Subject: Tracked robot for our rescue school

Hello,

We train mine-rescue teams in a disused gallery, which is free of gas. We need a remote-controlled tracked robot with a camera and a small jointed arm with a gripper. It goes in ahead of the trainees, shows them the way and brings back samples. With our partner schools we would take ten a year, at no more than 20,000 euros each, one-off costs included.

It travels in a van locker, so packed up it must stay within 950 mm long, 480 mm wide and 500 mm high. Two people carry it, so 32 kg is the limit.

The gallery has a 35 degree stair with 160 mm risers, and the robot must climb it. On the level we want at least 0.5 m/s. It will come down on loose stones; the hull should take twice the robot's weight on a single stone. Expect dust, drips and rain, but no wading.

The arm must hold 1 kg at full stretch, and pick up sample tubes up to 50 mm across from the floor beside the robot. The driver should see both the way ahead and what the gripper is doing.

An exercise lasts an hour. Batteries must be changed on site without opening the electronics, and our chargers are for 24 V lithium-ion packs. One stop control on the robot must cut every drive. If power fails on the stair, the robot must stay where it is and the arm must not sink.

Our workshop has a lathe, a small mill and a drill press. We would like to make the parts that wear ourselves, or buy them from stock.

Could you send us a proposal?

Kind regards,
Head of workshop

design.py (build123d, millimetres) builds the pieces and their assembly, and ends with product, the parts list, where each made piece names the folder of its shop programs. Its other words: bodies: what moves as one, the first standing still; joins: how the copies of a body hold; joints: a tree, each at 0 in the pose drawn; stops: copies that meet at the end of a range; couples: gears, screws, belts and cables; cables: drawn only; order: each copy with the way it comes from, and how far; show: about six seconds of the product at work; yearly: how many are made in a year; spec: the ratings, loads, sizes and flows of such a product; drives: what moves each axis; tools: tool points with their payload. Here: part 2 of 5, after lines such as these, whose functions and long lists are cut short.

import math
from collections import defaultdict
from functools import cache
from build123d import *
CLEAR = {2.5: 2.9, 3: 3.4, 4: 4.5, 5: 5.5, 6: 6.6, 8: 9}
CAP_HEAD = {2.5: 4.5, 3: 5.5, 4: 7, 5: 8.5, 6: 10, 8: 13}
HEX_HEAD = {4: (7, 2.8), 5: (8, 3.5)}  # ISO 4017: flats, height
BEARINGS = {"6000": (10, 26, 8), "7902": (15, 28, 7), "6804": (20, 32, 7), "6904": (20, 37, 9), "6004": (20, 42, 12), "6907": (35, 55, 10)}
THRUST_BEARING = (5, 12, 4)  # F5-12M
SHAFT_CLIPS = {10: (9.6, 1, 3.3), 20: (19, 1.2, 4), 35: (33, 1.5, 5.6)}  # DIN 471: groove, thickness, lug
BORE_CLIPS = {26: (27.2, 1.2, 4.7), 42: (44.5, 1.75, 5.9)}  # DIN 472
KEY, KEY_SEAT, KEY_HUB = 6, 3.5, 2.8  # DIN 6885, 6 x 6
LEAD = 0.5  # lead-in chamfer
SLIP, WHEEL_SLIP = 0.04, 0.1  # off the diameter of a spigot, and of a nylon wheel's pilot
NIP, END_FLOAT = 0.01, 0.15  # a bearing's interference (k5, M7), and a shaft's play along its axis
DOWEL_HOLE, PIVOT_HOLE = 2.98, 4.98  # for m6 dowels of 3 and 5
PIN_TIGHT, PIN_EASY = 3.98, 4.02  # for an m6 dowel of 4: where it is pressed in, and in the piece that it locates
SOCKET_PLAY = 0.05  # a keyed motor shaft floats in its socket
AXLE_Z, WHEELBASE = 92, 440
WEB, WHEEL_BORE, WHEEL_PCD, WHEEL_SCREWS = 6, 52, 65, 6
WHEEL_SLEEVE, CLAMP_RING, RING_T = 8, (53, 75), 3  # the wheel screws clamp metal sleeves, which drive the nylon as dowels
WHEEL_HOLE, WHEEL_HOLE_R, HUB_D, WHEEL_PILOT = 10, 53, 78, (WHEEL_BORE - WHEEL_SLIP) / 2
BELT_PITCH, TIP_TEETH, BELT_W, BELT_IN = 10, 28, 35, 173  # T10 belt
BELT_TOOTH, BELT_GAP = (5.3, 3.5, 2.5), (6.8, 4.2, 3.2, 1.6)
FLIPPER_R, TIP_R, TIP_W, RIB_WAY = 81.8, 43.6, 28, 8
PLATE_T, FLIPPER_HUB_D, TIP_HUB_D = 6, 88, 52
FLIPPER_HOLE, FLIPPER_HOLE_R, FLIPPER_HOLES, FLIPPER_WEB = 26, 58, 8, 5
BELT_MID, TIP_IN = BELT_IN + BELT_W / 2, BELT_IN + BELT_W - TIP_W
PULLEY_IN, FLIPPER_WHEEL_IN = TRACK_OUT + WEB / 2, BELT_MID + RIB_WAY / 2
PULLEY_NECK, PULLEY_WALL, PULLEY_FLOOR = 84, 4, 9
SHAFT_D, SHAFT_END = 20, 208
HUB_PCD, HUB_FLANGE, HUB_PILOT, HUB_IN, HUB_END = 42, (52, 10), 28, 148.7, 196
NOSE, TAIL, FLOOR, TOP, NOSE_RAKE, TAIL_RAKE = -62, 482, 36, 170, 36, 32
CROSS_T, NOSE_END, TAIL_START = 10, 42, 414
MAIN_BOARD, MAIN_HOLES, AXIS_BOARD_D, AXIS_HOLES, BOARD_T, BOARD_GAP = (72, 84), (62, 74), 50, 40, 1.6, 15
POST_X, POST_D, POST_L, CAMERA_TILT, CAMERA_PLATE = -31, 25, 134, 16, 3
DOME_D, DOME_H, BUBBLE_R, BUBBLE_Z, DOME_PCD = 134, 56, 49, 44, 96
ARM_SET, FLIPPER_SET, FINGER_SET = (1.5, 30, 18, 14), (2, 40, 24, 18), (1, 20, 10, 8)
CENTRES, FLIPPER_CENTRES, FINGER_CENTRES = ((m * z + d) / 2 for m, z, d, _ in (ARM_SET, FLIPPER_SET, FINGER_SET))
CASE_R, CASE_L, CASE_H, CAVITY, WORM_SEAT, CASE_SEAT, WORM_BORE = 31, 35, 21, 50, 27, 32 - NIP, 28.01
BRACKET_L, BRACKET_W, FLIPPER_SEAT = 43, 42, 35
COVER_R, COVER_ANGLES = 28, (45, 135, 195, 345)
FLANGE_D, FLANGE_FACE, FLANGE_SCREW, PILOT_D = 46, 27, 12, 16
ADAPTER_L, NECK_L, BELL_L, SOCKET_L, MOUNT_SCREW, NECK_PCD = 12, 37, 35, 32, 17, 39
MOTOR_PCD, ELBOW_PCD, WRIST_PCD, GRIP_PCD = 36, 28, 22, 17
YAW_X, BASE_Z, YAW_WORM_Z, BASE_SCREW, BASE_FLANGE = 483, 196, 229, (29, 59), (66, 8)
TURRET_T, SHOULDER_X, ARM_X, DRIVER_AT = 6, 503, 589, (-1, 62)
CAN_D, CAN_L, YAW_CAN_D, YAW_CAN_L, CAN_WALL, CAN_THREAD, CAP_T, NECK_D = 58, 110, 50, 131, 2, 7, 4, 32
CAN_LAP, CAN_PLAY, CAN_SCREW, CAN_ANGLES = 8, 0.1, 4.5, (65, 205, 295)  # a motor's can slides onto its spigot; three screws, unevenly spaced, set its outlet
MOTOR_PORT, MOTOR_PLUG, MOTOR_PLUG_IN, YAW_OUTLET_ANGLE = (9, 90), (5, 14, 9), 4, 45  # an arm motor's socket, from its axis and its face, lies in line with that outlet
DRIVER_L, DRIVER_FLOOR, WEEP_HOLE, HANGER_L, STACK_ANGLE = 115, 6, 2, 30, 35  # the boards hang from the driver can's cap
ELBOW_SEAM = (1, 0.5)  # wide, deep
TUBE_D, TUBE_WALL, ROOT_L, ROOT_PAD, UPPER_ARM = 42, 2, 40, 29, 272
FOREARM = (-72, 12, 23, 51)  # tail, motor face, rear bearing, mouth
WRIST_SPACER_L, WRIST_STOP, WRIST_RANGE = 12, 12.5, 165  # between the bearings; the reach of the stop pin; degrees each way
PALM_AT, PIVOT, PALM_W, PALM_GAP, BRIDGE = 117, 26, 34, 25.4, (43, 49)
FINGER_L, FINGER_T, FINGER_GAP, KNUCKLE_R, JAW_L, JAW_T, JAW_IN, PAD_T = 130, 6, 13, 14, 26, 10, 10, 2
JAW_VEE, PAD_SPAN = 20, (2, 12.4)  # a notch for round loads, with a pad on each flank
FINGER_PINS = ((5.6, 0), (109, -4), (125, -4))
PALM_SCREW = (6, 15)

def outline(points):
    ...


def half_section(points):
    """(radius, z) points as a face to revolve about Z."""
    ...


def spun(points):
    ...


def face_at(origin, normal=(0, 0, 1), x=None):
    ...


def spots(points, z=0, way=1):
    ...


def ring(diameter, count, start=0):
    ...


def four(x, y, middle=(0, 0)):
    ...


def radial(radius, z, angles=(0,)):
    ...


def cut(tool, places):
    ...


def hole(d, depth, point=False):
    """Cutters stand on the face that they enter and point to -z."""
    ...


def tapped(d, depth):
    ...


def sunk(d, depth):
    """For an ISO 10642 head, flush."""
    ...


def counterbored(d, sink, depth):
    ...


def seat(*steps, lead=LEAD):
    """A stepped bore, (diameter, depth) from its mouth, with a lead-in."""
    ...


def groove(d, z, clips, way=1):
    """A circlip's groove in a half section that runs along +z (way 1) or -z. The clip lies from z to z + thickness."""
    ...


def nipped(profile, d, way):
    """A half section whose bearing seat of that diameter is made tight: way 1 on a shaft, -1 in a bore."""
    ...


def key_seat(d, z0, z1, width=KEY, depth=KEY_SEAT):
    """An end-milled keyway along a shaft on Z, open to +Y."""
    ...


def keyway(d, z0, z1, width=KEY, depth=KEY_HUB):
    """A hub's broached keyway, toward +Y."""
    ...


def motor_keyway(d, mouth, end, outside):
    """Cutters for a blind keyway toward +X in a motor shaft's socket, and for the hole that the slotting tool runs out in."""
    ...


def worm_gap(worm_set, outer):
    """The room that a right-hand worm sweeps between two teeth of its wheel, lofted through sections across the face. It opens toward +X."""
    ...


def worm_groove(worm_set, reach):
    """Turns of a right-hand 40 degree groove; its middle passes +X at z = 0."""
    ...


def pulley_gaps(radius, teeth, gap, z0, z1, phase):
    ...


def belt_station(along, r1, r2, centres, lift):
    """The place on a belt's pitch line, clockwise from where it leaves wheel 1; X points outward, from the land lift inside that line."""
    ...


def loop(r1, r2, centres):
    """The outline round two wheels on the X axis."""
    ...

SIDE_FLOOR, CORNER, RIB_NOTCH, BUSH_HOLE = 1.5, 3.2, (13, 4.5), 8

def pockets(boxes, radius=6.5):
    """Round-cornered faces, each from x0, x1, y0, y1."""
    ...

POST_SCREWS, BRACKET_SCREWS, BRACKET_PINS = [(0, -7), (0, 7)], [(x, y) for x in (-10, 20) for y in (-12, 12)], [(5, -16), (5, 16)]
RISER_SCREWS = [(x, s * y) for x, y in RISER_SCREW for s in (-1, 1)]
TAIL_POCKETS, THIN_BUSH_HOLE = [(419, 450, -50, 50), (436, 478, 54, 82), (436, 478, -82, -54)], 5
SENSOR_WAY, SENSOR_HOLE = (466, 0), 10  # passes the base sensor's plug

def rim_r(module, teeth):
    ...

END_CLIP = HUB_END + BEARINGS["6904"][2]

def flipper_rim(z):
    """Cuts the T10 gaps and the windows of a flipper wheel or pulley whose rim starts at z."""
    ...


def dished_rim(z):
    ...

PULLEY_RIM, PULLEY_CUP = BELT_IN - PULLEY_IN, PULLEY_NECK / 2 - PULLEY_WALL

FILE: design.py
FLIPPER_PULLEY = [(WHEEL_BORE / 2, 0, LEAD), (PULLEY_NECK / 2, 0, LEAD), (PULLEY_NECK / 2, PULLEY_RIM, -2), *dished_rim(PULLEY_RIM), (PULLEY_CUP, PULLEY_RIM + FLIPPER_WEB, 1), (PULLEY_CUP, PULLEY_FLOOR), (WHEEL_BORE / 2, PULLEY_FLOOR, LEAD)]


@cache
def make_flipper_pulley():
    """Screwed to the drive shaft with the front main wheel; it drives the inner half of the flipper belt."""
    with BuildPart() as pulley:
        revolve(half_section(FLIPPER_PULLEY), Axis.Z)
        flipper_rim(PULLEY_RIM)
        cut(hole(WHEEL_SLEEVE, PULLEY_FLOOR), spots(ring(WHEEL_PCD, WHEEL_SCREWS), PULLEY_FLOOR))
    return pulley.part


FLIPPER_WHEEL = [(WHEEL_BORE / 2, 0, LEAD), *dished_rim(0), (WHEEL_BORE / 2, FLIPPER_WEB, LEAD)]


@cache
def make_flipper_wheel():
    """Idles outside the flipper plate, under the outer half of the belt."""
    with BuildPart() as wheel:
        revolve(half_section(FLIPPER_WHEEL), Axis.Z)
        flipper_rim(0)
        cut(sunk(4, FLIPPER_WEB), spots(ring(WHEEL_PCD, WHEEL_SCREWS), 0, -1))
    return wheel.part


HUB_SEAT, HUB_FACE, CAP_PCD, HUB_CAP_T = HUB_END - FLIPPER_WHEEL_IN, FLIPPER_WEB + 7, 45, 3.5
HUB_BORE, CAP_REACH = BEARINGS["6904"][1], END_CLIP - FLIPPER_WHEEL_IN - HUB_FACE
FLIPPER_WHEEL_HUB = nipped([(16.5, 0), (WHEEL_PILOT, 0, LEAD), (WHEEL_PILOT, FLIPPER_WEB), (FLIPPER_HUB_D / 2, FLIPPER_WEB, LEAD), (FLIPPER_HUB_D / 2, HUB_FACE, 1.5), (HUB_BORE / 2, HUB_FACE, LEAD),
                            (HUB_BORE / 2, HUB_SEAT), (16.5, HUB_SEAT)], HUB_BORE, -1)  # a 6904 bearing


@cache
def make_flipper_wheel_hub():
    with BuildPart() as hub:
        revolve(half_section(FLIPPER_WHEEL_HUB), Axis.Z)
        cut(hole(4, HUB_FACE - FLIPPER_WEB), spots(ring(WHEEL_PCD, WHEEL_SCREWS), HUB_FACE))
        cut(hole(3, HUB_FACE), spots(ring(CAP_PCD, 3, 30), HUB_FACE))
    return hub.part


HUB_CAP = [(0, HUB_CAP_T), (27.5, HUB_CAP_T, 1), (27.5, 0), (HUB_BORE / 2 - SLIP, 0), (HUB_BORE / 2 - SLIP, CAP_REACH, 0.3), (16.5, CAP_REACH), (16.5, HUB_CAP_T - 1.5), (0, HUB_CAP_T - 1.5)]


@cache
def make_hub_cap():
    """Holds the bearing's outer ring and covers the shaft's circlip."""
    with BuildPart() as end:
        revolve(half_section(HUB_CAP), Axis.Z)
        cut(sunk(3, HUB_CAP_T), spots(ring(CAP_PCD, 3, 30), HUB_CAP_T))
    return end.part


TIP_BORE, TIP_FACE, TIP_PCD = 32, 22, 42
TIP_GROOVE = [BELT_MID - TIP_IN + k * RIB_WAY / 2 for k in (-1, 1)]
TIP_WHEEL = [(TIP_BORE / 2, 6, LEAD), (32, 6, 1), (34, 0, LEAD), (TIP_R, 0), (TIP_R, TIP_GROOVE[0]), (TIP_R - 5, TIP_GROOVE[0]), (TIP_R - 5, TIP_GROOVE[1]), (TIP_R, TIP_GROOVE[1]), (TIP_R, TIP_W),
             (35, TIP_W, LEAD), (31, TIP_FACE), (TIP_BORE / 2, TIP_FACE, LEAD)]


@cache
def make_tip_wheel():
    with BuildPart() as wheel:
        revolve(half_section(TIP_WHEEL), Axis.Z)
        add(pulley_gaps(TIP_R, TIP_TEETH, BELT_GAP, -1, TIP_W + 1, 0), mode=Mode.SUBTRACT)
        cut(hole(CLEAR[3], TIP_FACE - 6), spots(ring(TIP_PCD, 3), TIP_FACE))
    return wheel.part


TIP_SEAT, TIP_THREAD = 6, 12
TIP_HUB = nipped([(13, 2, LEAD), ((TIP_BORE - WHEEL_SLIP) / 2, 2, LEAD), ((TIP_BORE - WHEEL_SLIP) / 2, TIP_FACE), (TIP_HUB_D / 2, TIP_FACE, LEAD), (TIP_HUB_D / 2, TIP_W, 1.5), (0, TIP_W), (0, TIP_SEAT + 19.5),
           (11.2, TIP_SEAT + 19.5), (11.2, TIP_SEAT + 16), (13, TIP_SEAT + 16), *groove(26, TIP_SEAT - 1.2, BORE_CLIPS, -1)], 26, -1)  # two 6000 bearings


@cache
def make_tip_hub():
    with BuildPart() as hub:
        revolve(half_section(TIP_HUB), Axis.Z)
        cut(hole(3, 6), spots(ring(TIP_PCD, 3), TIP_W))
    return hub.part


TIP_AXLE = [(0, -1), (8, -1, LEAD), (8, TIP_SEAT, LEAD), (5, TIP_SEAT), *groove(10, TIP_SEAT + 16, SHAFT_CLIPS), (5, TIP_SEAT + 18.6, 0.3), (0, TIP_SEAT + 18.6)]


@cache
def make_tip_axle():
    with BuildPart() as axle:
        revolve(half_section(TIP_AXLE), Axis.Z)
        cut(tapped(6, TIP_THREAD), spots([(0, 0)], -1, -1))
    return axle.part


# ---- Worm stages

def worm_blank(worm_set, thread, shoulder, motor_face):
    """A worm between two 7902 bearings, with a socket for a keyed 8 mm motor shaft. The thread's middle is at z = 0."""
    module, _, d, _ = worm_set
    tip, root, end = d / 2 + module - 0.1, d / 2 - 1.2 * module - 0.2, motor_face - 3
    collar = [(root, shoulder - 1.5), (9, shoulder - 1.5), (9, shoulder)] if root < 9 else [(root, shoulder)]
    half = [(tip, thread), (root, thread), *collar, (7.5, shoulder)]
    return nipped([(0, -shoulder - 7), (7.5, -shoulder - 7, LEAD), *[(r, -z) for r, z in half[::-1]], *half, (7.5, shoulder + 7.5), (7.4, shoulder + 8), (7.4, end, LEAD), (4 + SOCKET_PLAY / 2, end, 0.3), (4 + SOCKET_PLAY / 2, end - 17), (0, end - 19.4)], 15, 1)


KEYWAY_END = 15  # from the motor's face
WORM_THREAD, FLIPPER_THREAD = 12, 18
YAW_MOTOR, SHOULDER_MOTOR, ELBOW_MOTOR, FLIPPER_MOTOR = CASE_L + NECK_L + BELL_L, CASE_L + ADAPTER_L, CASE_L + SOCKET_L, BRACKET_L + ADAPTER_L
YAW_WORM, SHOULDER_WORM, ELBOW_WORM = (worm_blank(ARM_SET, WORM_THREAD, WORM_SEAT - 7, face) for face in (YAW_MOTOR, SHOULDER_MOTOR, ELBOW_MOTOR))
FLIPPER_WORM = worm_blank(FLIPPER_SET, FLIPPER_THREAD, FLIPPER_SEAT - 7, FLIPPER_MOTOR)


@cache
def worm_thread(worm_set, thread):
    """Both ends are chamfered at 45 degrees down to the relief, so that the thread runs out with no feather edge."""
    module, _, d, _ = worm_set
    tip, root = d / 2 + module - 0.1, d / 2 - 1.2 * module - 0.2
    crest = thread - (tip - root)
    rod = spun([(0, -thread), (root, -thread), (tip, -crest), (tip, crest), (root, thread), (0, thread)])
    for turn in worm_groove(worm_set, thread):
        rod -= turn
    return rod


def worm(blank, worm_set, thread, keyway_cutters):
    root = worm_set[2] / 2 - 1.2 * worm_set[0] - 0.2
    with BuildPart() as shaft:
        revolve(half_section([p for p in blank if not (abs(p[1]) == thread and p[0] > root + 0.1)]), Axis.Z)
        add(keyway_cutters, mode=Mode.SUBTRACT)
        add(worm_thread(worm_set, thread))
    return shaft.part


def worm_keyway(motor_face):
    return motor_keyway(8, motor_face, motor_face - KEYWAY_END, 9)


@cache
def make_yaw_worm():
    return worm(YAW_WORM, ARM_SET, WORM_THREAD, worm_keyway(YAW_MOTOR))


@cache
def make_shoulder_worm():
    return worm(SHOULDER_WORM, ARM_SET, WORM_THREAD, worm_keyway(SHOULDER_MOTOR))


@cache
def make_elbow_worm():
    return worm(ELBOW_WORM, ARM_SET, WORM_THREAD, worm_keyway(ELBOW_MOTOR))


@cache
def make_flipper_worm():
    return worm(FLIPPER_WORM, FLIPPER_SET, FLIPPER_THREAD, worm_keyway(FLIPPER_MOTOR))


def crest_r(worm_set):
    return rim_r(*worm_set[:2]) + 0.4 * worm_set[0]


def wheel_blank(worm_set, bore, hub, half):
    outer, face = crest_r(worm_set), worm_set[3] / 2
    return [(bore / 2, -half, 0.3), (hub / 2, -half), (hub / 2, -face), (outer, -face), (outer, face), (hub / 2, face), (hub / 2, half), (bore / 2, half, 0.3)]


def throated(blank, worm_set, phase=0):
    """A worm wheel whose rim is hollowed to its worm, so that the teeth bear along a line. The middle of a tooth lies at that angle."""
    module, teeth, d, _ = worm_set
    revolve(half_section(blank), Axis.Z)
    Torus((module * teeth + d) / 2, d / 2 - module, mode=Mode.SUBTRACT)
    cut(worm_gap(worm_set, crest_r(worm_set)), [Rot(0, 0, phase + 360 * (k + 0.5) / teeth) for k in range(teeth)])


WORM_WHEEL_BLANK = [(SHAFT_D / 2 + SLIP / 2, -11, 0.3), (11.5, -11), (11.5, -10.5), *wheel_blank(ARM_SET, SHAFT_D, 28.4, 10.5)[1:-1], (11.5, 10.5), (11.5, 11), (SHAFT_D / 2 + SLIP / 2, 11, 0.3)]  # its bosses touch the inner rings only


@cache
def make_worm_wheel():
    with BuildPart() as wheel:
        throated(WORM_WHEEL_BLANK, ARM_SET)
        add(keyway(SHAFT_D, -11, 11), mode=Mode.SUBTRACT)
    return wheel.part


CLUTCH_BORE, CLUTCH_WEB = 40, 8
FLIPPER_WORM_WHEEL_BLANK = [(CLUTCH_BORE / 2 + 0.03, -CLUTCH_WEB / 2, 0.3), (33.5, -CLUTCH_WEB / 2), *wheel_blank(FLIPPER_SET, CLUTCH_BORE, 67, 0)[2:-2], (33.5, CLUTCH_WEB / 2), (CLUTCH_BORE / 2 + 0.03, CLUTCH_WEB / 2, 0.3)]


@cache
def make_flipper_worm_wheel():
    with BuildPart() as wheel:
        throated(FLIPPER_WORM_WHEEL_BLANK, FLIPPER_SET)
    return wheel.part


MOUNT_SCREWS, NECK_SCREWS, SPIGOT_L = four(MOUNT_SCREW, MOUNT_SCREW), ring(NECK_PCD, 4, 45), CASE_L - WORM_SEAT


def worm_way(length, y, mount_screws=MOUNT_SCREWS):
    """Bores a case right through along X. A 7902 bearing slides in from each end: behind an M30 x 1 plug at -X, and behind the spigot of the motor's mount at +X."""
    cut(seat((30, SPIGOT_L - 2.5), (29, SPIGOT_L), lead=0.01), [face_at((-length, y, 0), (-1, 0, 0))])
    cut(seat((WORM_BORE, length)), [face_at((SPIGOT_L - length, y, 0), (-1, 0, 0)), face_at((length, y, 0), (1, 0, 0))])
    cut(tapped(3, 8), [face_at((length, y + u, v), (1, 0, 0)) for u, v in mount_screws])


def wheel_room(top):
    """Bores a case along Z for the worm wheel, the output bearing and the cover."""
    recess = [(2 * CASE_R + 2, top - CASE_H)] if top > CASE_H else []
    cut(seat(*recess, (CAVITY, top + 9.5), (CASE_SEAT, top + 18), (29, top + CASE_H)), spots([(0, 0)], top))


def cover_screws(turn=0):
    return [ring(2 * COVER_R, 1, angle + turn)[0] for angle in COVER_ANGLES]


LUG = CENTRES + CASE_H
YAW_DEPTH, YAW_BEVEL = YAW_WORM_Z - BASE_Z, 9
YAW_POCKET, YAW_POCKET_DEEP = (-27, 27, 35, 49), 15  # in the foot, under the worm


@cache
def make_yaw_case():
    """Drawn upside down, as it is bored: the foot is at +z and the worm at +y."""
    with BuildPart() as case:
        extrude(Pos(0, 0, -CASE_H) * outline([(-CASE_L, -CASE_L, -28), (CASE_L, -CASE_L, -28), (CASE_L, LUG), (-CASE_L, LUG)]), amount=CASE_H + YAW_DEPTH)
        chamfer(case.edges().filter_by(Axis.X).group_by(Axis.Y)[-1].sort_by(Axis.Z)[0], YAW_BEVEL)
        with BuildSketch(Plane.XY.offset(YAW_DEPTH)):
            RectangleRounded(2 * CASE_L, 2 * BASE_FLANGE[0], 4)
        extrude(amount=-BASE_FLANGE[1])
        with BuildSketch(Plane.XY.offset(YAW_DEPTH)):
            add(pockets([YAW_POCKET]))
        extrude(amount=-YAW_POCKET_DEEP, mode=Mode.SUBTRACT)
        wheel_room(YAW_DEPTH)
        worm_way(CASE_L, CENTRES, NECK_SCREWS)
        cut(tapped(3, 7), spots(cover_screws(180), CASE_H))
        cut(hole(CLEAR[5], BASE_FLANGE[1]), spots(four(*BASE_SCREW), YAW_DEPTH))
    return case.part


CASE_FEET = [(y, z) for y in (25, -46) for z in (-15, 15)]


@cache
def make_shoulder_case():
    with BuildPart() as case:
        extrude(outline([(-CASE_L, -LUG), (CASE_L, -LUG), (CASE_L, CASE_R, -CASE_R + 1), (-CASE_L, CASE_R)]), amount=CASE_H, both=True)
        wheel_room(CASE_H)
        worm_way(CASE_L, -CENTRES)
        cut(tapped(3, 7), spots(cover_screws(), CASE_H))
        cut(tapped(4, 8), [face_at((-CASE_L, y, z), (-1, 0, 0)) for y, z in CASE_FEET])
    return case.part


ELBOW_CORNER = CASE_H - CENTRES
ELBOW_FLANK = math.degrees(math.atan2(ELBOW_CORNER, CASE_L) + math.acos(CASE_R / math.hypot(CASE_L, ELBOW_CORNER)))  # where the barrel runs into its flat flanks


def flanks(radius, run):
    """Two tangents of that length to a circle about the elbow's axis, in line with the case's flanks: their ends from -X over the barrel to +X."""
    touch, end = (Vector(radius, y).rotate(Axis.Z, ELBOW_FLANK) for y in (0, -run))
    return [(-end.X, end.Y), (-touch.X, touch.Y), (touch.X, touch.Y), (end.X, end.Y)]


@cache
def make_elbow_case():
    y, (_, left, right, _), seam = ELBOW_CORNER, flanks(CASE_R, 0), CASE_R - ELBOW_SEAM[1]
    with BuildPart() as case:
        with BuildSketch():
            Circle(CASE_R)
            add(outline([(-CASE_L, -LUG, -4), (CASE_L, -LUG), (CASE_L, y, -3), right, left, (-CASE_L, y, -3)]))
        extrude(amount=CASE_H, both=True)
        with BuildSketch():  # the seam round the barrel's middle is a groove in one piece
            Rectangle(2 * CASE_L + 2, 2 * CASE_R + 2)
            Circle(seam, mode=Mode.SUBTRACT)
            add(outline(flanks(seam, LUG)), mode=Mode.SUBTRACT)
        extrude(amount=ELBOW_SEAM[0] / 2, both=True, mode=Mode.SUBTRACT)
        wheel_room(CASE_H)
        worm_way(CASE_L, -CENTRES)
        cut(tapped(3, 7), spots(cover_screws(), CASE_H))
    return case.part


BRACKET_TOP = TOP - AXLE_Z - FLIPPER_CENTRES


@cache
def make_worm_bracket():
    """Hangs under the nose plate. The worm runs along X through its origin, and +Y is up."""
    with BuildPart() as bracket:
        x, low, leg = BRACKET_L, -BRACKET_W / 2, FLIPPER_SEAT - 7
        extrude(outline([(-x, low), (-leg, low, 3), (-leg, 15.5, -5.5), (leg, 15.5, -5.5), (leg, low, 3), (x, low), (x, BRACKET_TOP), (-x, BRACKET_TOP)]), amount=BRACKET_W / 2, both=True)
        worm_way(BRACKET_L, 0)
        for d, points in ((5, BRACKET_SCREWS), (PIN_TIGHT, BRACKET_PINS)):
            cut(hole(d, BRACKET_TOP - 15.5), [face_at((x, BRACKET_TOP, z), (0, 1, 0)) for x, z in points])
    return bracket.part


WORM_PLUG = [(0, 0), (15, 0, 0.7), (15, 4.4), (13.9, 5.5), (13.9, 8), (12.4, 8), (12.4, 7), (0, 7)]  # M30 x 1; takes up the worm's end play


@cache
def make_worm_plug():
    with BuildPart() as plug:
        revolve(half_section(WORM_PLUG), Axis.Z)
        cut(hole(4, 3.5, True), spots(ring(16, 2), 0, -1))  # for a pin driver
    return plug.part


CASE_COVER = [(CASE_SEAT / 2, 11, LEAD), (CAVITY / 2 - SLIP / 2, 11, LEAD), (CAVITY / 2 - SLIP / 2, CASE_H), (CASE_R, CASE_H), (CASE_R, CASE_H + 3, LEAD), (24.5, CASE_H + 3), (24.5, 29, 1.5), (1, 29), (1, 26.5), (14.5, 26.5), (14.5, 18 + END_FLOAT), (CASE_SEAT / 2, 18 + END_FLOAT)]  # the sensor is potted over its lead's hole


@cache
def make_case_cover():
    with BuildPart() as cover:
        revolve(half_section(CASE_COVER), Axis.Z)
        cut(hole(CLEAR[3], 3), spots(cover_screws(), CASE_H + 3))
    return cover.part


JOINT_SHAFT = [(4, -FLANGE_FACE - 2), (PILOT_D / 2 - SLIP / 2, -FLANGE_FACE - 2, LEAD), (PILOT_D / 2 - SLIP / 2, -FLANGE_FACE), (FLANGE_D / 2, -FLANGE_FACE, LEAD), (FLANGE_D / 2, 5 - FLANGE_FACE, LEAD), (11.5, 5 - FLANGE_FACE), (11.5, -18), (10, -18),
               *groove(20, 18 + END_FLOAT, SHAFT_CLIPS), (10, 21, LEAD), (4, 21, 0.3)]
FLANGE_SCREWS, FLANGE_PINS, FLANGE_PIN = four(FLANGE_SCREW, FLANGE_SCREW), ring(34, 2, 90), 5  # two dowels carry the torque, each 5 deep in the link
JOINT_KEY_SEAT = (-10, 26)  # open at the end: the key goes in after the wheel


@cache
def make_joint_shaft():
    with BuildPart() as shaft:
        revolve(half_section(JOINT_SHAFT), Axis.Z)
        cut(sunk(4, 5), spots(FLANGE_SCREWS, 5 - FLANGE_FACE))
        cut(hole(PIN_TIGHT, 5), spots(FLANGE_PINS, 5 - FLANGE_FACE))
        add(key_seat(SHAFT_D, *JOINT_KEY_SEAT), mode=Mode.SUBTRACT)
    return shaft.part


def can_spigot(can):
    return (can - CAN_PLAY) / 2 - CAN_WALL


def motor_seat(face, can):
    """The end of a mount that takes a 42 mm gear motor at face, with the spigot for its can."""
    r = can_spigot(can)
    return [(can / 2, face - CAN_LAP), (r, face - CAN_LAP), (r, face + 3, LEAD), (21.3, face + 3), (21.3, face), (12.52, face, 0.3), (12.52, face - 2.7), (8, face - 2.7)]


def can_screws(radius, rim=0, turn=0):
    return radial(radius, rim + CAN_SCREW, [turn + angle for angle in CAN_ANGLES])


BEARING_SPIGOT = [(8, 1 - SPIGOT_L), (12.4, 1 - SPIGOT_L), (12.4, -SPIGOT_L), (14 - SLIP / 2, -SPIGOT_L, 0.3), (14 - SLIP / 2, 0)]  # centres a motor's mount in the worm's bore, and backs the outer ring there
MOTOR_ADAPTER = [*BEARING_SPIGOT, (CAN_D / 2, 0, 1), *motor_seat(ADAPTER_L, CAN_D)]
ADAPTER_TOP, ADAPTER_TAPS = ADAPTER_L + 3, can_screws(can_spigot(CAN_D), ADAPTER_L - CAN_LAP)


@cache
def make_motor_adapter():
    with BuildPart() as adapter:
        revolve(half_section(MOTOR_ADAPTER), Axis.Z)
        cut(counterbored(4, 4.5, ADAPTER_L), spots(ring(MOTOR_PCD, 4), 0, -1))
        cut(hole(CLEAR[3], ADAPTER_TOP), spots(MOUNT_SCREWS, ADAPTER_TOP))
        cut(tapped(3, 7), ADAPTER_TAPS)
    return adapter.part


NECK_FLANGE, BELL_SPIGOT, BELL_ANGLES = (45, 4), (24, 12), (0, 120, 240)
YAW_NECK = [*BEARING_SPIGOT, (NECK_FLANGE[0] / 2, 0, LEAD), (NECK_FLANGE[0] / 2, NECK_FLANGE[1], LEAD), (NECK_D / 2, NECK_FLANGE[1]), (NECK_D / 2, NECK_L, LEAD), (BELL_SPIGOT[0] / 2, NECK_L, LEAD),
            (BELL_SPIGOT[0] / 2, NECK_L - BELL_SPIGOT[1] - 1), (8, NECK_L - BELL_SPIGOT[1] - 1)]
BELL_SCREWS = radial(NECK_D / 2, NECK_L - BELL_SPIGOT[1] / 2, BELL_ANGLES)


@cache
def make_yaw_neck():
    with BuildPart() as neck:
        revolve(half_section(YAW_NECK), Axis.Z)
        cut(hole(CLEAR[3], NECK_FLANGE[1]), spots(NECK_SCREWS, NECK_FLANGE[1]))
        cut(hole(CLEAR[3], 6), BELL_SCREWS)
    return neck.part


BELL_R, BELL_SINK = (BELL_SPIGOT[0] - SLIP) / 2, BELL_L - 10
BELL_LAND = [(21, 15.5), (22.6, 15.5)]  # the counterbores leave the cone on a narrow land, not in a feather edge
YAW_BELL = [(8, -BELL_SPIGOT[1]), (BELL_R, -BELL_SPIGOT[1], LEAD), (BELL_R, 0), (13.5, 0), (13.5, 2), *BELL_LAND, (YAW_CAN_D / 2, BELL_L - 14, -6), *motor_seat(BELL_L, YAW_CAN_D)]
BELL_TAPS = can_screws(can_spigot(YAW_CAN_D), BELL_L - CAN_LAP, YAW_OUTLET_ANGLE)


@cache
def make_yaw_bell():
    with BuildPart() as bell:
        revolve(half_section(YAW_BELL), Axis.Z)
        cut(counterbored(4, BELL_SINK, BELL_L), spots(ring(MOTOR_PCD, 4, 45), 0, -1))
        cut(hole(3, 6), radial(BELL_R, -BELL_SPIGOT[1] / 2, BELL_ANGLES))
        cut(tapped(3, 7), BELL_TAPS)
    return bell.part


def can(d, length):
    """A tube with a fine thread for its cap in the far end."""
    bore, thread = d / 2 - CAN_WALL, d / 2 - 1.5
    return [(bore, 0, 0.3), (d / 2, 0, 0.3), (d / 2, length, 0.3), (thread, length), (thread, length - CAN_THREAD - 0.5), (bore, length - CAN_THREAD - 0.5)]


DRIVE_CAN, YAW_CAN = can(CAN_D, CAN_L), can(YAW_CAN_D, YAW_CAN_L)
CAN_OUTLET, YAW_OUTLET = (radial(d / 2, CAN_LAP + MOTOR_PORT[1])[0] for d in (CAN_D, YAW_CAN_D))
CAN_BORE, CAP_ANGLES, CAP_SCREW, CAP_STEP, CAP_SPIGOT = CAN_D / 2 - CAN_WALL, range(55, 360, 90), 3.5, (0.5, 6), 12
DRIVER_CAN = [(0, 0), (CAN_D / 2, 0, 1), (CAN_D / 2, DRIVER_L, 0.3), (CAN_BORE + CAP_STEP[0], DRIVER_L, 0.3), (CAN_BORE + CAP_STEP[0], DRIVER_L - CAP_STEP[1] - 0.5), (CAN_BORE, DRIVER_L - CAP_STEP[1] - 2),
              (CAN_BORE, DRIVER_FLOOR), (0, DRIVER_FLOOR)]
CAP_SCREWS, DRIVER_SCREWS = radial(CAN_D / 2, DRIVER_L - CAP_SCREW, CAP_ANGLES), ring(32, 3, 270)


@cache
def make_drive_can():
    with BuildPart() as tube:
        revolve(half_section(DRIVE_CAN), Axis.Z)
        cut(hole(BUSH_HOLE, 5), [CAN_OUTLET])
        cut(hole(CLEAR[3], 4), can_screws(CAN_D / 2))
    return tube.part


@cache
def make_driver_can():
    """A cup with a drain in its floor. Its mouth is wider than its bore, so that the cap's O-ring passes the screw holes unharmed."""
    with BuildPart() as cup:
        revolve(half_section(DRIVER_CAN), Axis.Z)
        cut(hole(CLEAR[3], 4), CAP_SCREWS)
        cut(hole(4, DRIVER_FLOOR), spots(DRIVER_SCREWS, DRIVER_FLOOR))
        cut(hole(WEEP_HOLE, DRIVER_FLOOR), spots([(0, 0)], DRIVER_FLOOR))
    return cup.part


@cache
def make_yaw_can():
    with BuildPart() as tube:
        revolve(half_section(YAW_CAN), Axis.Z)
        cut(hole(BUSH_HOLE, 5), [YAW_OUTLET])  # underneath
        cut(hole(CLEAR[3], 4), can_screws(YAW_CAN_D / 2))
    return tube.part


def cap(d):
    """A screwed end for a can, whose rim it meets at z = 0."""
    thread = d / 2 - 1.5
    return [(0, CAP_T), (d / 2, CAP_T, 1), (d / 2, 0), (thread - 0.8, 0), (thread - 0.8, -2), (thread, -2), (thread, -CAN_THREAD + 1, LEAD), (thread - 2.5, -CAN_THREAD + 1), (thread - 2.5, 1.5), (0, 1.5)]


CAN_CAP, YAW_CAP, CAP_R = cap(CAN_D), cap(YAW_CAN_D), can_spigot(CAN_D)
CAP_CORD, CAP_GROOVE, CAP_RECESS = 1.5, (25.85, -8.5, -10.5), (23.5, -7)  # a 51 x 1.5 O-ring, squeezed by 23%, seals below the screws
GLAND_CAP = [(0, CAP_T), (CAN_D / 2, CAP_T, 1), (CAN_D / 2, 0), (CAP_R + CAP_STEP[0], 0), (CAP_R + CAP_STEP[0], -CAP_STEP[1], 0.3), (CAP_R, -CAP_STEP[1]),
             (CAP_R, CAP_GROOVE[1]), CAP_GROOVE[:2], CAP_GROOVE[::2], (CAP_R, CAP_GROOVE[2]), (CAP_R, -CAP_SPIGOT, LEAD), (CAP_RECESS[0], -CAP_SPIGOT, LEAD), CAP_RECESS, (0, CAP_RECESS[1])]
CAP_SOCKETS, CAP_TAPS = ring(33, 4), radial(CAP_R + CAP_STEP[0], -CAP_SCREW, CAP_ANGLES)


@cache
def make_can_cap():
    with BuildPart() as end:
        revolve(half_section(CAN_CAP), Axis.Z)
    return end.part


@cache
def make_yaw_cap():
    with BuildPart() as end:
        revolve(half_section(YAW_CAP), Axis.Z)
    return end.part


@cache
def make_gland_cap():
    with BuildPart() as end:
        revolve(half_section(GLAND_CAP), Axis.Z)
        cut(hole(12, CAP_T - CAP_RECESS[1]), spots(CAP_SOCKETS, CAP_T))  # M12 x 1.5
        cut(tapped(3, 7.5), CAP_TAPS)
        cut(tapped(3, 7), spots(ring(AXIS_HOLES, 2, STACK_ANGLE), CAP_RECESS[1], -1))
    return end.part


# ---- Arm

RISER_T = BASE_Z - TOP - CROSS_T


@cache
def make_arm_riser():
    with BuildPart() as riser:
        with BuildSketch():
            RectangleRounded(2 * CASE_L, 2 * BASE_FLANGE[0] - 2, 6)
        extrude(amount=RISER_T)
        with BuildSketch(Plane.XY.offset(SIDE_FLOOR)):
            RectangleRounded(58, 66, 8)
            add(pockets([(-22, 22, 49, 63), (-22, 22, -63, -49)]))
        extrude(amount=RISER_T, mode=Mode.SUBTRACT)
        cut(hole(SENSOR_HOLE + 6, SIDE_FLOOR), spots([(SENSOR_WAY[0] - YAW_X, SENSOR_WAY[1])], SIDE_FLOOR))
        cut(counterbored(6, 6.5, RISER_T), spots(RISER_SCREWS, RISER_T))
        cut(hole(5, RISER_T), spots(four(*BASE_SCREW), RISER_T))
    return riser.part


TURRET_FEET = [(SHOULDER_X - YAW_X - z, y) for y, z in CASE_FEET]
TURRET_DRIVER = [(DRIVER_AT[0] + x, DRIVER_AT[1] + y) for x, y in DRIVER_SCREWS]
TURRET_SEAT = 3  # the pilot's seat is blind, so that no rain runs into the hollow shaft
PLUG_RELIEF = (32, 0.5)  # wide, deep: the shoulder case stands on its foot, clear of its worm's plug


@cache
def make_turret_plate():
    x, (u, v), r = SHOULDER_X - YAW_X + CASE_H, DRIVER_AT, CAN_D / 2
    with BuildPart() as plate:
        extrude(outline([(u - r, -22, -20), (x - 2 * CASE_H - 2, -LUG - 1, -4), (x + 1, -LUG - 1, -3), (x + 1, 34, -10), (u + r, v - 10, -20), (u + r, v + r, -r + 1), (u - r, v + r, -r + 1)]), amount=TURRET_T)
        cut(seat((PILOT_D, TURRET_SEAT)), spots([(0, 0)], 0, -1))
        cut(hole(*PLUG_RELIEF), spots([(SHOULDER_X - YAW_X, -CENTRES)], TURRET_T))
        cut(hole(4, TURRET_T), spots(FLANGE_SCREWS, TURRET_T))
        cut(hole(PIN_EASY, TURRET_T), spots(FLANGE_PINS, TURRET_T))
        cut(sunk(4, TURRET_T), spots(TURRET_FEET + TURRET_DRIVER, 0, -1))
        cut(hole(4 * WEEP_HOLE, TURRET_T), spots([DRIVER_AT], TURRET_T))  # under the driver can's drain
    return plate.part


SPACER_L = ARM_X - ROOT_PAD - SHOULDER_X - FLANGE_FACE
SHOULDER_SPACER = [(PILOT_D / 2, 0, LEAD), (FLANGE_D / 2, 0, LEAD), (FLANGE_D / 2, SPACER_L, LEAD), (PILOT_D / 2 - SLIP / 2, SPACER_L), (PILOT_D / 2 - SLIP / 2, SPACER_L + 2, LEAD), (5, SPACER_L + 2), (5, SPACER_L - 4), (PILOT_D / 2, SPACER_L - 4)]


@cache
def make_shoulder_spacer():
    with BuildPart() as spacer:
        revolve(half_section(SHOULDER_SPACER), Axis.Z)
        cut(hole(CLEAR[4], SPACER_L), spots(FLANGE_SCREWS, SPACER_L))
        cut(hole(PIN_EASY, SPACER_L), spots(FLANGE_PINS, SPACER_L))
    return spacer.part


EAR, SLIT = (30.5, 9), 4
CLAMP_SCREWS = [face_at((EAR[0], EAR[1], z), (0, 1, 0)) for z in (-11, 11)]


@cache
def make_link_root():
    """A slit clamp for a 42 mm tube along Z; its pad at -X takes a joint shaft's flange."""
    r, x, y = TUBE_D / 2 + 4, EAR[0] + 5.5, EAR[1]
    with BuildPart() as root:
        with BuildSketch() as end:
            add(outline([(-ROOT_PAD, -r, -6), (r, -r, -r), (r, r, -r), (-ROOT_PAD, r, -6)]))
            add(outline([(0, -y), (x, -y, -2), (x, y, -2), (0, y)]))
            fillet(end.vertices().filter_by(lambda v: abs(abs(v.Y) - y) < 0.01 and 0 < v.X < r), 5.2)
        extrude(amount=ROOT_L / 2, both=True)
        cut(seat((TUBE_D, ROOT_L)), spots([(0, 0)], ROOT_L / 2))
        with Locations((x - 8, 0, 0)):
            Box(18, SLIT, ROOT_L, mode=Mode.SUBTRACT)
        pad = face_at((-ROOT_PAD, 0, 0), (-1, 0, 0), (0, 0, 1))
        cut(seat((PILOT_D, 12)), [pad])
        cut(hole(4, 16), [pad * at for at in spots(FLANGE_SCREWS)])
        cut(hole(PIN_EASY, FLANGE_PIN + 1, True), [pad * at for at in spots(FLANGE_PINS)])
        cut(hole(CLEAR[4], y), CLAMP_SCREWS)
        cut(hole(4, y), [at * Pos(0, 0, -y) for at in CLAMP_SCREWS])
    return root.part


SOCKET_T, TUBE_SCREW = 7, 14
TUBE_END = UPPER_ARM - CASE_L - SOCKET_T
TUBE_SCREWS, TUBE_SEAT = radial(TUBE_D / 2, TUBE_END + SOCKET_T - TUBE_SCREW, (0, 90, 180, 270)), (38.5 / 2, TUBE_END - SOCKET_L + SOCKET_T - 2)
UPPER_TUBE = [(TUBE_D / 2 - TUBE_WALL, -ROOT_L / 2), (TUBE_D / 2, -ROOT_L / 2), (TUBE_D / 2, TUBE_END), (TUBE_SEAT[0], TUBE_END, LEAD), TUBE_SEAT, (TUBE_D / 2 - TUBE_WALL, TUBE_SEAT[1] - 0.5)]

@cache
def make_upper_arm_tube():
    with BuildPart() as tube:
        revolve(half_section(UPPER_TUBE), Axis.Z)
        cut(hole(CLEAR[4], 4), TUBE_SCREWS)
    return tube.part


SPIGOT_R = TUBE_SEAT[0] - 0.05
ELBOW_SOCKET = [*BEARING_SPIGOT, (30, 0), (30, SOCKET_T), (SPIGOT_R, SOCKET_T), (SPIGOT_R, SOCKET_L, LEAD), (11.02, SOCKET_L, 0.3), (11.02, SOCKET_L - 2.7), (8, SOCKET_L - 2.7)]
ELBOW_SINK = SOCKET_L - 15


@cache
def make_elbow_socket():
    """Joins the upper arm's tube to the elbow case and carries the elbow motor inside the tube."""
    with BuildPart() as socket:
        revolve(half_section(ELBOW_SOCKET), Axis.Z)
        with BuildSketch(Plane.XY.offset(-SPIGOT_L)):
            RectangleRounded(2 * CASE_H, 2 * CASE_H, 3)
        extrude(amount=SOCKET_L + SPIGOT_L, mode=Mode.INTERSECT)
        cut(hole(CLEAR[3], SOCKET_T), spots(MOUNT_SCREWS, SOCKET_T))
        cut(counterbored(3, SPIGOT_L + ELBOW_SINK, SPIGOT_L + SOCKET_L), spots(ring(ELBOW_PCD, 4, 45), -SPIGOT_L, -1))
        cut(hole(4, 13), radial(SPIGOT_R, TUBE_SCREW, (0, 90, 180, 270)))
    return socket.part


TAIL_END, WRIST_MOTOR, WRIST_SEAT, MOUTH = FOREARM
SPACER_AT = WRIST_SEAT + BEARINGS["6804"][2]
FRONT_SEAT, STOP_AT, SPACER_ANGLES = SPACER_AT + WRIST_SPACER_L, SPACER_AT + WRIST_SPACER_L / 2, (180, 60, 300)
FOREARM_TUBE = [(17, TAIL_END, LEAD), (TUBE_D / 2, TAIL_END, 1), (TUBE_D / 2, MOUTH, 2), (16, MOUTH, LEAD), (16, WRIST_SEAT), (14.5, WRIST_SEAT), (14.5, WRIST_MOTOR + 4), (8.02, WRIST_MOTOR + 4), (8.02, WRIST_MOTOR), (17, WRIST_MOTOR)]
SPACER_SCREWS = radial(TUBE_D / 2, STOP_AT, SPACER_ANGLES)


@cache
def make_forearm():
    with BuildPart() as arm:
        revolve(half_section(FOREARM_TUBE), Axis.Z)
        cut(hole(CLEAR[3], 4), spots(ring(WRIST_PCD, 4, 45), WRIST_MOTOR + 4))
        cut(hole(CLEAR[3], 7), SPACER_SCREWS)
    return arm.part


WRIST_SPACER = [(WRIST_STOP + 0.5, 0), (16 - SLIP / 2, 0, 0.3), (16 - SLIP / 2, WRIST_SPACER_L, 0.3), (WRIST_STOP + 0.5, WRIST_SPACER_L)]


@cache
def make_wrist_spacer():
    """Lies between the wrist's outer rings and holds the hand against push and pull. The longest of its three screws, told by its cap head, is the stop for the shaft's pin."""
    with BuildPart() as spacer:
        revolve(half_section(WRIST_SPACER), Axis.Z)
        cut(hole(3, 5), radial(16, WRIST_SPACER_L / 2, SPACER_ANGLES))
    return spacer.part


GRIP_MOTOR_L, SLEEVE_HOLE, WRIST_CLIP, WRIST_KEYWAY, SMALL_SOCKET = 54, MOUTH + 9, WRIST_SEAT - SHAFT_CLIPS[20][1], (WRIST_MOTOR + 5.5, WRIST_MOTOR + 14.5), 3 + SOCKET_PLAY / 2
WRIST_SHAFT = nipped([(SMALL_SOCKET, WRIST_KEYWAY[0], 0.3), (7.5, WRIST_KEYWAY[0], LEAD), (7.5, WRIST_SEAT - 3), (10, WRIST_SEAT - 3, LEAD), *groove(20, WRIST_CLIP, SHAFT_CLIPS), (10, FRONT_SEAT + 7), (11.2, FRONT_SEAT + 7),
                      (11.2, MOUTH + 1), (15, MOUTH + 1, 1), (15, PALM_AT - 11), (19.5, PALM_AT - 11, 1), (19.5, PALM_AT, LEAD), (11.5, PALM_AT, LEAD), (11.5, MOUTH + 5), (0, MOUTH + 5), (0, WRIST_MOTOR + 18.8),
                      (SMALL_SOCKET, WRIST_MOTOR + 17)], 20, 1)


@cache
def make_wrist_shaft():
    """Turns in the forearm and holds the gripper motor."""
    with BuildPart() as shaft:
        revolve(half_section(WRIST_SHAFT), Axis.Z)
        add(motor_keyway(6, *WRIST_KEYWAY, 11), mode=Mode.SUBTRACT)
        cut(hole(DOWEL_HOLE, 9.5, True), radial(11, STOP_AT))
        cut(hole(THIN_BUSH_HOLE, 6), radial(15, SLEEVE_HOLE))
        cut(tapped(3, 7), spots(four(*PALM_SCREW), PALM_AT))
    return shaft.part


PALM_WINDOW, PALM_CORNER = (-PALM_GAP / 2, PALM_GAP / 2, 4, BRIDGE[0]), 3.2


@cache
def make_palm():
    """Two cheeks for the finger pivots, and a bridge for the worm's bush and thrust bearing."""
    y, z = FINGER_CENTRES, PIVOT
    side = [(19, 0), (19, z - 8, -6), (y + 5.5, z + 4, -5), (6, z + 12, -5.5), (6, BRIDGE[1], -2)]
    with BuildPart() as palm:
        extrude(Plane.YZ * outline(side + [(-p[0], *p[1:]) for p in side[::-1]]), amount=PALM_W / 2, both=True)
        extrude(Plane.XZ * pockets([PALM_WINDOW], PALM_CORNER)[0], amount=30, both=True, mode=Mode.SUBTRACT)
        cut(hole(PIVOT_HOLE, PALM_W), [face_at((PALM_W / 2, s * FINGER_CENTRES, PIVOT), (1, 0, 0)) for s in (-1, 1)])
        cut(hole(12.1, 5), spots([(0, 0)], 0, -1))
        cut(hole(8, 7), spots([(0, 0)], BRIDGE[1]))
        cut(hole(CLEAR[2.5], 5), spots(ring(GRIP_PCD, 2, 90), 0, -1))
        cut(hole(CLEAR[3], 5), spots(four(*PALM_SCREW), 0, -1))
    return palm.part


GRIP_THREAD, GRIP_RELIEF, GRIP_KEYWAY = 7, 11.7, (2 + END_FLOAT - PIVOT, 11 - PIVOT)
THRUST_AT, GRIP_JOURNAL = BRIDGE[0] - PIVOT - THRUST_BEARING[2], THRUST_BEARING[0] / 2 - 0.015
GRIPPER_WORM = [(SMALL_SOCKET, GRIP_KEYWAY[0], 0.3), (5.9, GRIP_KEYWAY[0], LEAD), (5.9, -GRIP_RELIEF), (3.6, -GRIP_RELIEF), (3.6, -GRIP_THREAD), (5.9, -GRIP_THREAD), (5.9, GRIP_THREAD), (3.6, GRIP_THREAD), (3.6, GRIP_RELIEF),
                (5, GRIP_RELIEF), (5, THRUST_AT), (GRIP_JOURNAL, THRUST_AT), (GRIP_JOURNAL, BRIDGE[1] - PIVOT, 0.3), (0, BRIDGE[1] - PIVOT), (0, 14.5 - PIVOT), (SMALL_SOCKET, 12.7 - PIVOT)]


@cache
def make_gripper_worm():
    return worm(GRIPPER_WORM, FINGER_SET, GRIP_THREAD, motor_keyway(6, *GRIP_KEYWAY, 7))


FINGER_GEAR_BLANK = wheel_blank(FINGER_SET, 5.05, 17, FINGER_GAP / 2)


@cache
def make_finger_gear():
    """Its teeth stand a quarter pitch off the dowel, so that one piece meshes on either side of the worm."""
    with BuildPart() as wheel:
        throated(FINGER_GEAR_BLANK, FINGER_SET, -90 / FINGER_SET[1])
        cut(hole(DOWEL_HOLE, FINGER_GAP), spots(FINGER_PINS[:1], FINGER_GAP / 2))
    return wheel.part


JAW_ROOT = (FINGER_L - JAW_L / 2, JAW_L / 2 * math.tan(math.radians(JAW_VEE)) - JAW_IN)  # the bottom of the notch


@cache
def make_finger_plate():
    with BuildPart() as plate:
        with BuildSketch() as side:
            Circle(KNUCKLE_R)
            add(outline([(0, -6), (52, 4, -70), (FINGER_L - JAW_L, -JAW_IN, -3), (*JAW_ROOT, -5), (FINGER_L, -JAW_IN, -1), (FINGER_L, JAW_T - JAW_IN, -3),
                         (FINGER_L - JAW_L, JAW_T - JAW_IN, -20), (54, 13, -80), (0, 6)]))
            fillet(side.vertices().filter_by(lambda v: abs(math.hypot(v.X, v.Y) - KNUCKLE_R) < 0.01 and v.X > 0), 5)
        extrude(amount=FINGER_T)
        cut(hole(5.05, FINGER_T), spots([(0, 0)], FINGER_T))
        cut(hole(DOWEL_HOLE, FINGER_T), spots(FINGER_PINS, FINGER_T))
    return plate.part


@cache
def make_jaw():
    """Drawn in the finger's coordinates."""
    heel, back = FINGER_L - JAW_L, JAW_T - JAW_IN
    with BuildPart() as jaw:
        extrude(outline([(heel, -JAW_IN, -1), (*JAW_ROOT, -5), (FINGER_L, -JAW_IN, -1), (FINGER_L, back, -3), (heel, back, -1)]), amount=FINGER_GAP / 2, both=True)
        cut(hole(DOWEL_HOLE, FINGER_GAP), spots(FINGER_PINS[1:], FINGER_GAP / 2))
    return jaw.part


@cache
def make_jaw_pad():
    with BuildPart() as pad:
        with BuildSketch():
            RectangleRounded(PAD_SPAN[1] - PAD_SPAN[0], FINGER_GAP + 2 * FINGER_T - 1, 2)
        extrude(amount=PAD_T)
    return pad.part


# ---- Camera mount and boards

POST_TOP = Pos(0, 0, POST_L) * Rot(0, -CAMERA_TILT, 0)
DOME_SCREWS, DOME_CABLE = ring(DOME_PCD, 3), (-8, -30)


@cache
def make_camera_post():
    with BuildPart() as post:
        Cylinder(POST_D / 2, POST_L + 10, align=(Align.CENTER, Align.CENTER, Align.MIN))
        split(bisect_by=Plane(POST_TOP), keep=Keep.BOTTOM)
        cut(tapped(5, 13), spots(POST_SCREWS, 0, -1) + [POST_TOP * at for at in spots(POST_SCREWS)])
    return post.part


@cache
def make_camera_plate():
    with BuildPart() as plate:
        with BuildSketch():
            Circle(DOME_PCD / 2 + 8)
        extrude(amount=CAMERA_PLATE)
        cut(hole(CLEAR[5], CAMERA_PLATE), spots(POST_SCREWS, CAMERA_PLATE))
        cut(hole(CLEAR[4], CAMERA_PLATE), spots(DOME_SCREWS, CAMERA_PLATE))
        cut(hole(BUSH_HOLE, CAMERA_PLATE), spots([DOME_CABLE], CAMERA_PLATE))
    return plate.part


MAIN_BOARD_HOLES, AXIS_BOARD_HOLES, HARNESS_FLAT = four(MAIN_HOLES[0] / 2, MAIN_HOLES[1] / 2), ring(AXIS_HOLES, 2), 20.5
MAIN_PLUGS = {"supply": (-29.5, 25), "switched": (-29.5, 13), "coil": (-31, 1), "stop": (-31, -10), "toggle": (-31, -21), "lamps": (-13, -37), "encoder": (7, -37), "amplifiers": (20, -37),
              "turret": (29, 22), "base": (29, 4), "computer": (31, -15)}
AXIS_PLUGS = {"feed": (-6, 14.3), "stack": (9, 14.5), "motor": (-5.3, -8.5), "sensor": (8.7, -11.5)}  # the last two open sideways, toward the flat
STACK_PITCH, STACK_H, STACK_TAIL = 2.54, 11, 12  # a 2 x 4 stack-through header, as on PC/104 cards
STACK_PINS = [((i - 1.5) * STACK_PITCH, (j - 0.5) * STACK_PITCH) for i in range(4) for j in range(2)]


@cache
def make_main_board():
    """Converters, stop circuit, lamps and the serial bus."""
    with BuildPart() as board:
        Box(*MAIN_BOARD, BOARD_T, align=(Align.CENTER, Align.CENTER, Align.MIN))
        cut(hole(3.2, BOARD_T), spots(MAIN_BOARD_HOLES, BOARD_T))
    return board.part


@cache
def make_axis_board():
    """Drives one arm motor and reads its encoders; the harness passes its flats."""
    with BuildPart() as board:
        with BuildSketch():
            Circle(AXIS_BOARD_D / 2)
            Rectangle(AXIS_BOARD_D + 2, 2 * HARNESS_FLAT, mode=Mode.INTERSECT)
        extrude(amount=BOARD_T)
        cut(hole(3.2, BOARD_T), spots(AXIS_BOARD_HOLES, BOARD_T))
        cut(hole(1, BOARD_T), [Pos(*AXIS_PLUGS["stack"]) * at for at in spots(STACK_PINS, BOARD_T)])
    return board.part


# ---- Bought pieces

BASE = (Align.CENTER, Align.CENTER, Align.MIN)
HEX_KEY = {2.5: 2, 3: 2.5, 4: 3, 5: 4, 6: 5, 8: 6}


def turned(points):
    with BuildPart() as piece:
        revolve(half_section(points), Axis.Z)
    return piece.part


def hexagon(flats, z0, z1):
    return Solid.extrude(Pos(0, 0, z0) * outline(ring(flats / math.cos(math.pi / 6), 6)), (0, 0, z1 - z0))


@cache
def make_screw(size):
    """ISO4762 cap, ISO7380 button, ISO10642 countersunk or ISO4026 set screw, by its name."""
    kind, (d, length) = size.split()[0], map(float, size.split()[1][1:].split("x"))
    r, key = d / 2, HEX_KEY[d]
    head, top, key = {"ISO4762": ([(r, 0), (CAP_HEAD[d] / 2, 0), (CAP_HEAD[d] / 2, d, 0.1 * d)], d, key),
                      "ISO7380": ([(r, 0), (0.95 * d, 0), (0.95 * d, 0.25 * d, -0.2 * d), (0.45 * d, 0.55 * d)], 0.55 * d, 0.8 * key),
                      "ISO10642": ([(r, -0.62 * d), (1.12 * d, 0)], 0, 0.8 * key), "ISO4026": ([(r, 0)], 0, r)}[kind]
    with BuildPart() as screw:
        revolve(half_section([(0, -length), (r, -length, 0.12 * d), *head, (0, top)]), Axis.Z)
        add(hexagon(key, top - 0.4 * d, top), mode=Mode.SUBTRACT)
    return screw.part


@cache
def make_hexagon_screw(d, length):
    """ISO 4017, threaded to the head."""
    flats, height = HEX_HEAD[d]
    with BuildPart() as screw:
        revolve(half_section([(0, -length), (d / 2, -length, 0.12 * d), (d / 2, 0), (0, 0)]), Axis.Z)
        add(hexagon(flats, 0, height))
    return screw.part


@cache
def make_dowel(d, length):
    return turned([(0, 0), (d / 2, 0, 0.1 * d), (d / 2, length, 0.1 * d), (0, length)])


@cache
def make_washer(bore, outside, thickness):
    return turned([(bore / 2, 0), (outside / 2, 0), (outside / 2, thickness), (bore / 2, thickness)])


@cache
def make_nut(d, flats, height):
    with BuildPart() as nut:
        add(hexagon(flats, 0, height))
        cut(hole(d, height), spots([(0, 0)], height))
    return nut.part


@cache
def make_board_standoff(length=BOARD_GAP):
    with BuildPart() as standoff:
        add(hexagon(5, 0, length))
        Cylinder(1.5, 6, align=(Align.CENTER, Align.CENTER, Align.MAX))
        cut(hole(3, 7), spots([(0, 0)], length))
    return standoff.part


def raceway(size, r):
    """Where the balls lie in a bearing's inner ring."""
    middle = BEARINGS[size][2] / 2
    return [(r, middle - 1.5), (r - 0.8, middle - 0.7), (r - 0.8, middle + 0.7), (r, middle + 1.5)]


@cache
def make_inner_ring(size):
    bore, outside, width = BEARINGS[size]
    r = (bore + 0.32 * (outside - bore)) / 2
    return turned([(bore / 2, 0, 0.3), (r, 0), *raceway(size, r), (r, width), (bore / 2, width, 0.3)])


@cache
def make_outer_ring(size):
    """With its balls and its two recessed seals."""
    bore, outside, width = BEARINGS[size]
    r, lip = ((bore + f * (outside - bore)) / 2 for f in (0.32, 0.72))
    return turned([(r + 0.1, 0.4), (lip, 0.4), (lip, 0), (outside / 2, 0, 0.3), (outside / 2, width, 0.3), (lip, width), (lip, width - 0.4), (r + 0.1, width - 0.4), *raceway(size, r + 0.1)[::-1]])


@cache
def make_thrust_race(turning):
    """The shaft's washer with the balls and their cage, or the housing's washer."""
    bore, outside, width = THRUST_BEARING
    r0, r1, z0, z1 = (bore / 2, outside / 2 - 0.1, 0, width - 1.15) if turning else (bore / 2 + 0.1, outside / 2, width - 1.1, width)
    return turned([(r0, z0), (r1, z0), (r1, z1), (r0, z1)])


@cache
def make_bush(bore, outside, length, flange=0, rim=0):
    """A flange lies below z = 0. It is sold 0.03 over its seat."""
    outside += 0.03
    collar = [(flange / 2, -rim), (flange / 2, 0), (outside / 2, 0)] if flange else [(outside / 2, 0, 0.3)]
    return turned([(bore / 2 + 0.02, -rim), *collar, (outside / 2, length, 0.3), (bore / 2 + 0.02, length)])


def circlip(sizes, way):
    floor, thickness, lug = sizes
    r = floor / 2
    with BuildPart() as clip:
        with BuildSketch():
            Circle(r + way * 0.62 * lug)
            if way < 0:
                Circle(r)
                Circle(r - 0.62 * lug, mode=Mode.SUBTRACT)
            with Locations((0, -r - way * 0.45 * lug)):
                Rectangle(3 * lug, 0.8 * lug)
            Circle(r, mode=Mode.SUBTRACT if way > 0 else Mode.INTERSECT)
            Rectangle(0.8 * lug, 2 * r, align=(Align.CENTER, Align.MAX), mode=Mode.SUBTRACT)
            with Locations(*[(i * 0.95 * lug, -r - way * 0.45 * lug + 0.1 * lug * (way < 0)) for i in (-1, 1)]):
                Circle(0.16 * lug, mode=Mode.SUBTRACT)
            Circle(r + 0.97 * lug, mode=Mode.INTERSECT)
        extrude(amount=thickness)
    return clip.part


@cache
def make_shaft_circlip(d):
    return circlip(SHAFT_CLIPS[d], 1)


@cache
def make_bore_circlip(d):
    return circlip(BORE_CLIPS[d], -1)


@cache
def make_key(length):
    with BuildPart() as key:
        with BuildSketch():
            SlotOverall(length, KEY)
        extrude(amount=KEY)
        chamfer(key.faces().sort_by(Axis.Z)[0].edges() + key.faces().sort_by(Axis.Z)[-1].edges(), 0.3)
    return key.part


def cleated_belt(pitch, teeth, radii, centres, width, tooth, back, cleats, cleat, tip, rib, start=0):
    """A toothed belt round two wheels on the X axis, with cleats outside and a guide rib inside. Its first tooth lies start along the upper run."""
    r1, r2 = (pitch * z / math.tau for z in teeth)
    a = math.asin((r1 - r2) / centres)
    length = 2 * centres * math.cos(a) + r1 * (math.pi + 2 * a) + r2 * (math.pi - 2 * a)
    count, (wide, narrow, high), land = round(length / pitch), tooth, lambda off: loop(radii[0] + off, radii[1] + off, centres)
    inner = outline([(0.6, -wide / 2), (0.6, wide / 2), (-high, narrow / 2), (-high, -narrow / 2)])
    outer = outline([(back - 1, -cleat[0] / 2), (tip, -cleat[1] / 2), (tip, cleat[1] / 2), (back - 1, cleat[0] / 2)])
    with BuildPart() as belt:
        with BuildSketch():
            add(land(back) - land(0.02))
            add([belt_station(start + k * length / count, r1, r2, centres, r1 - radii[0]) * inner for k in range(count)])
            add([belt_station(k * length / cleats, r1, r2, centres, r1 - radii[0]) * outer for k in range(cleats)])
        extrude(amount=width / 2, both=True)
        extrude(land(1) - land(-rib[1]), amount=rib[0] / 2, both=True)
    return belt.part
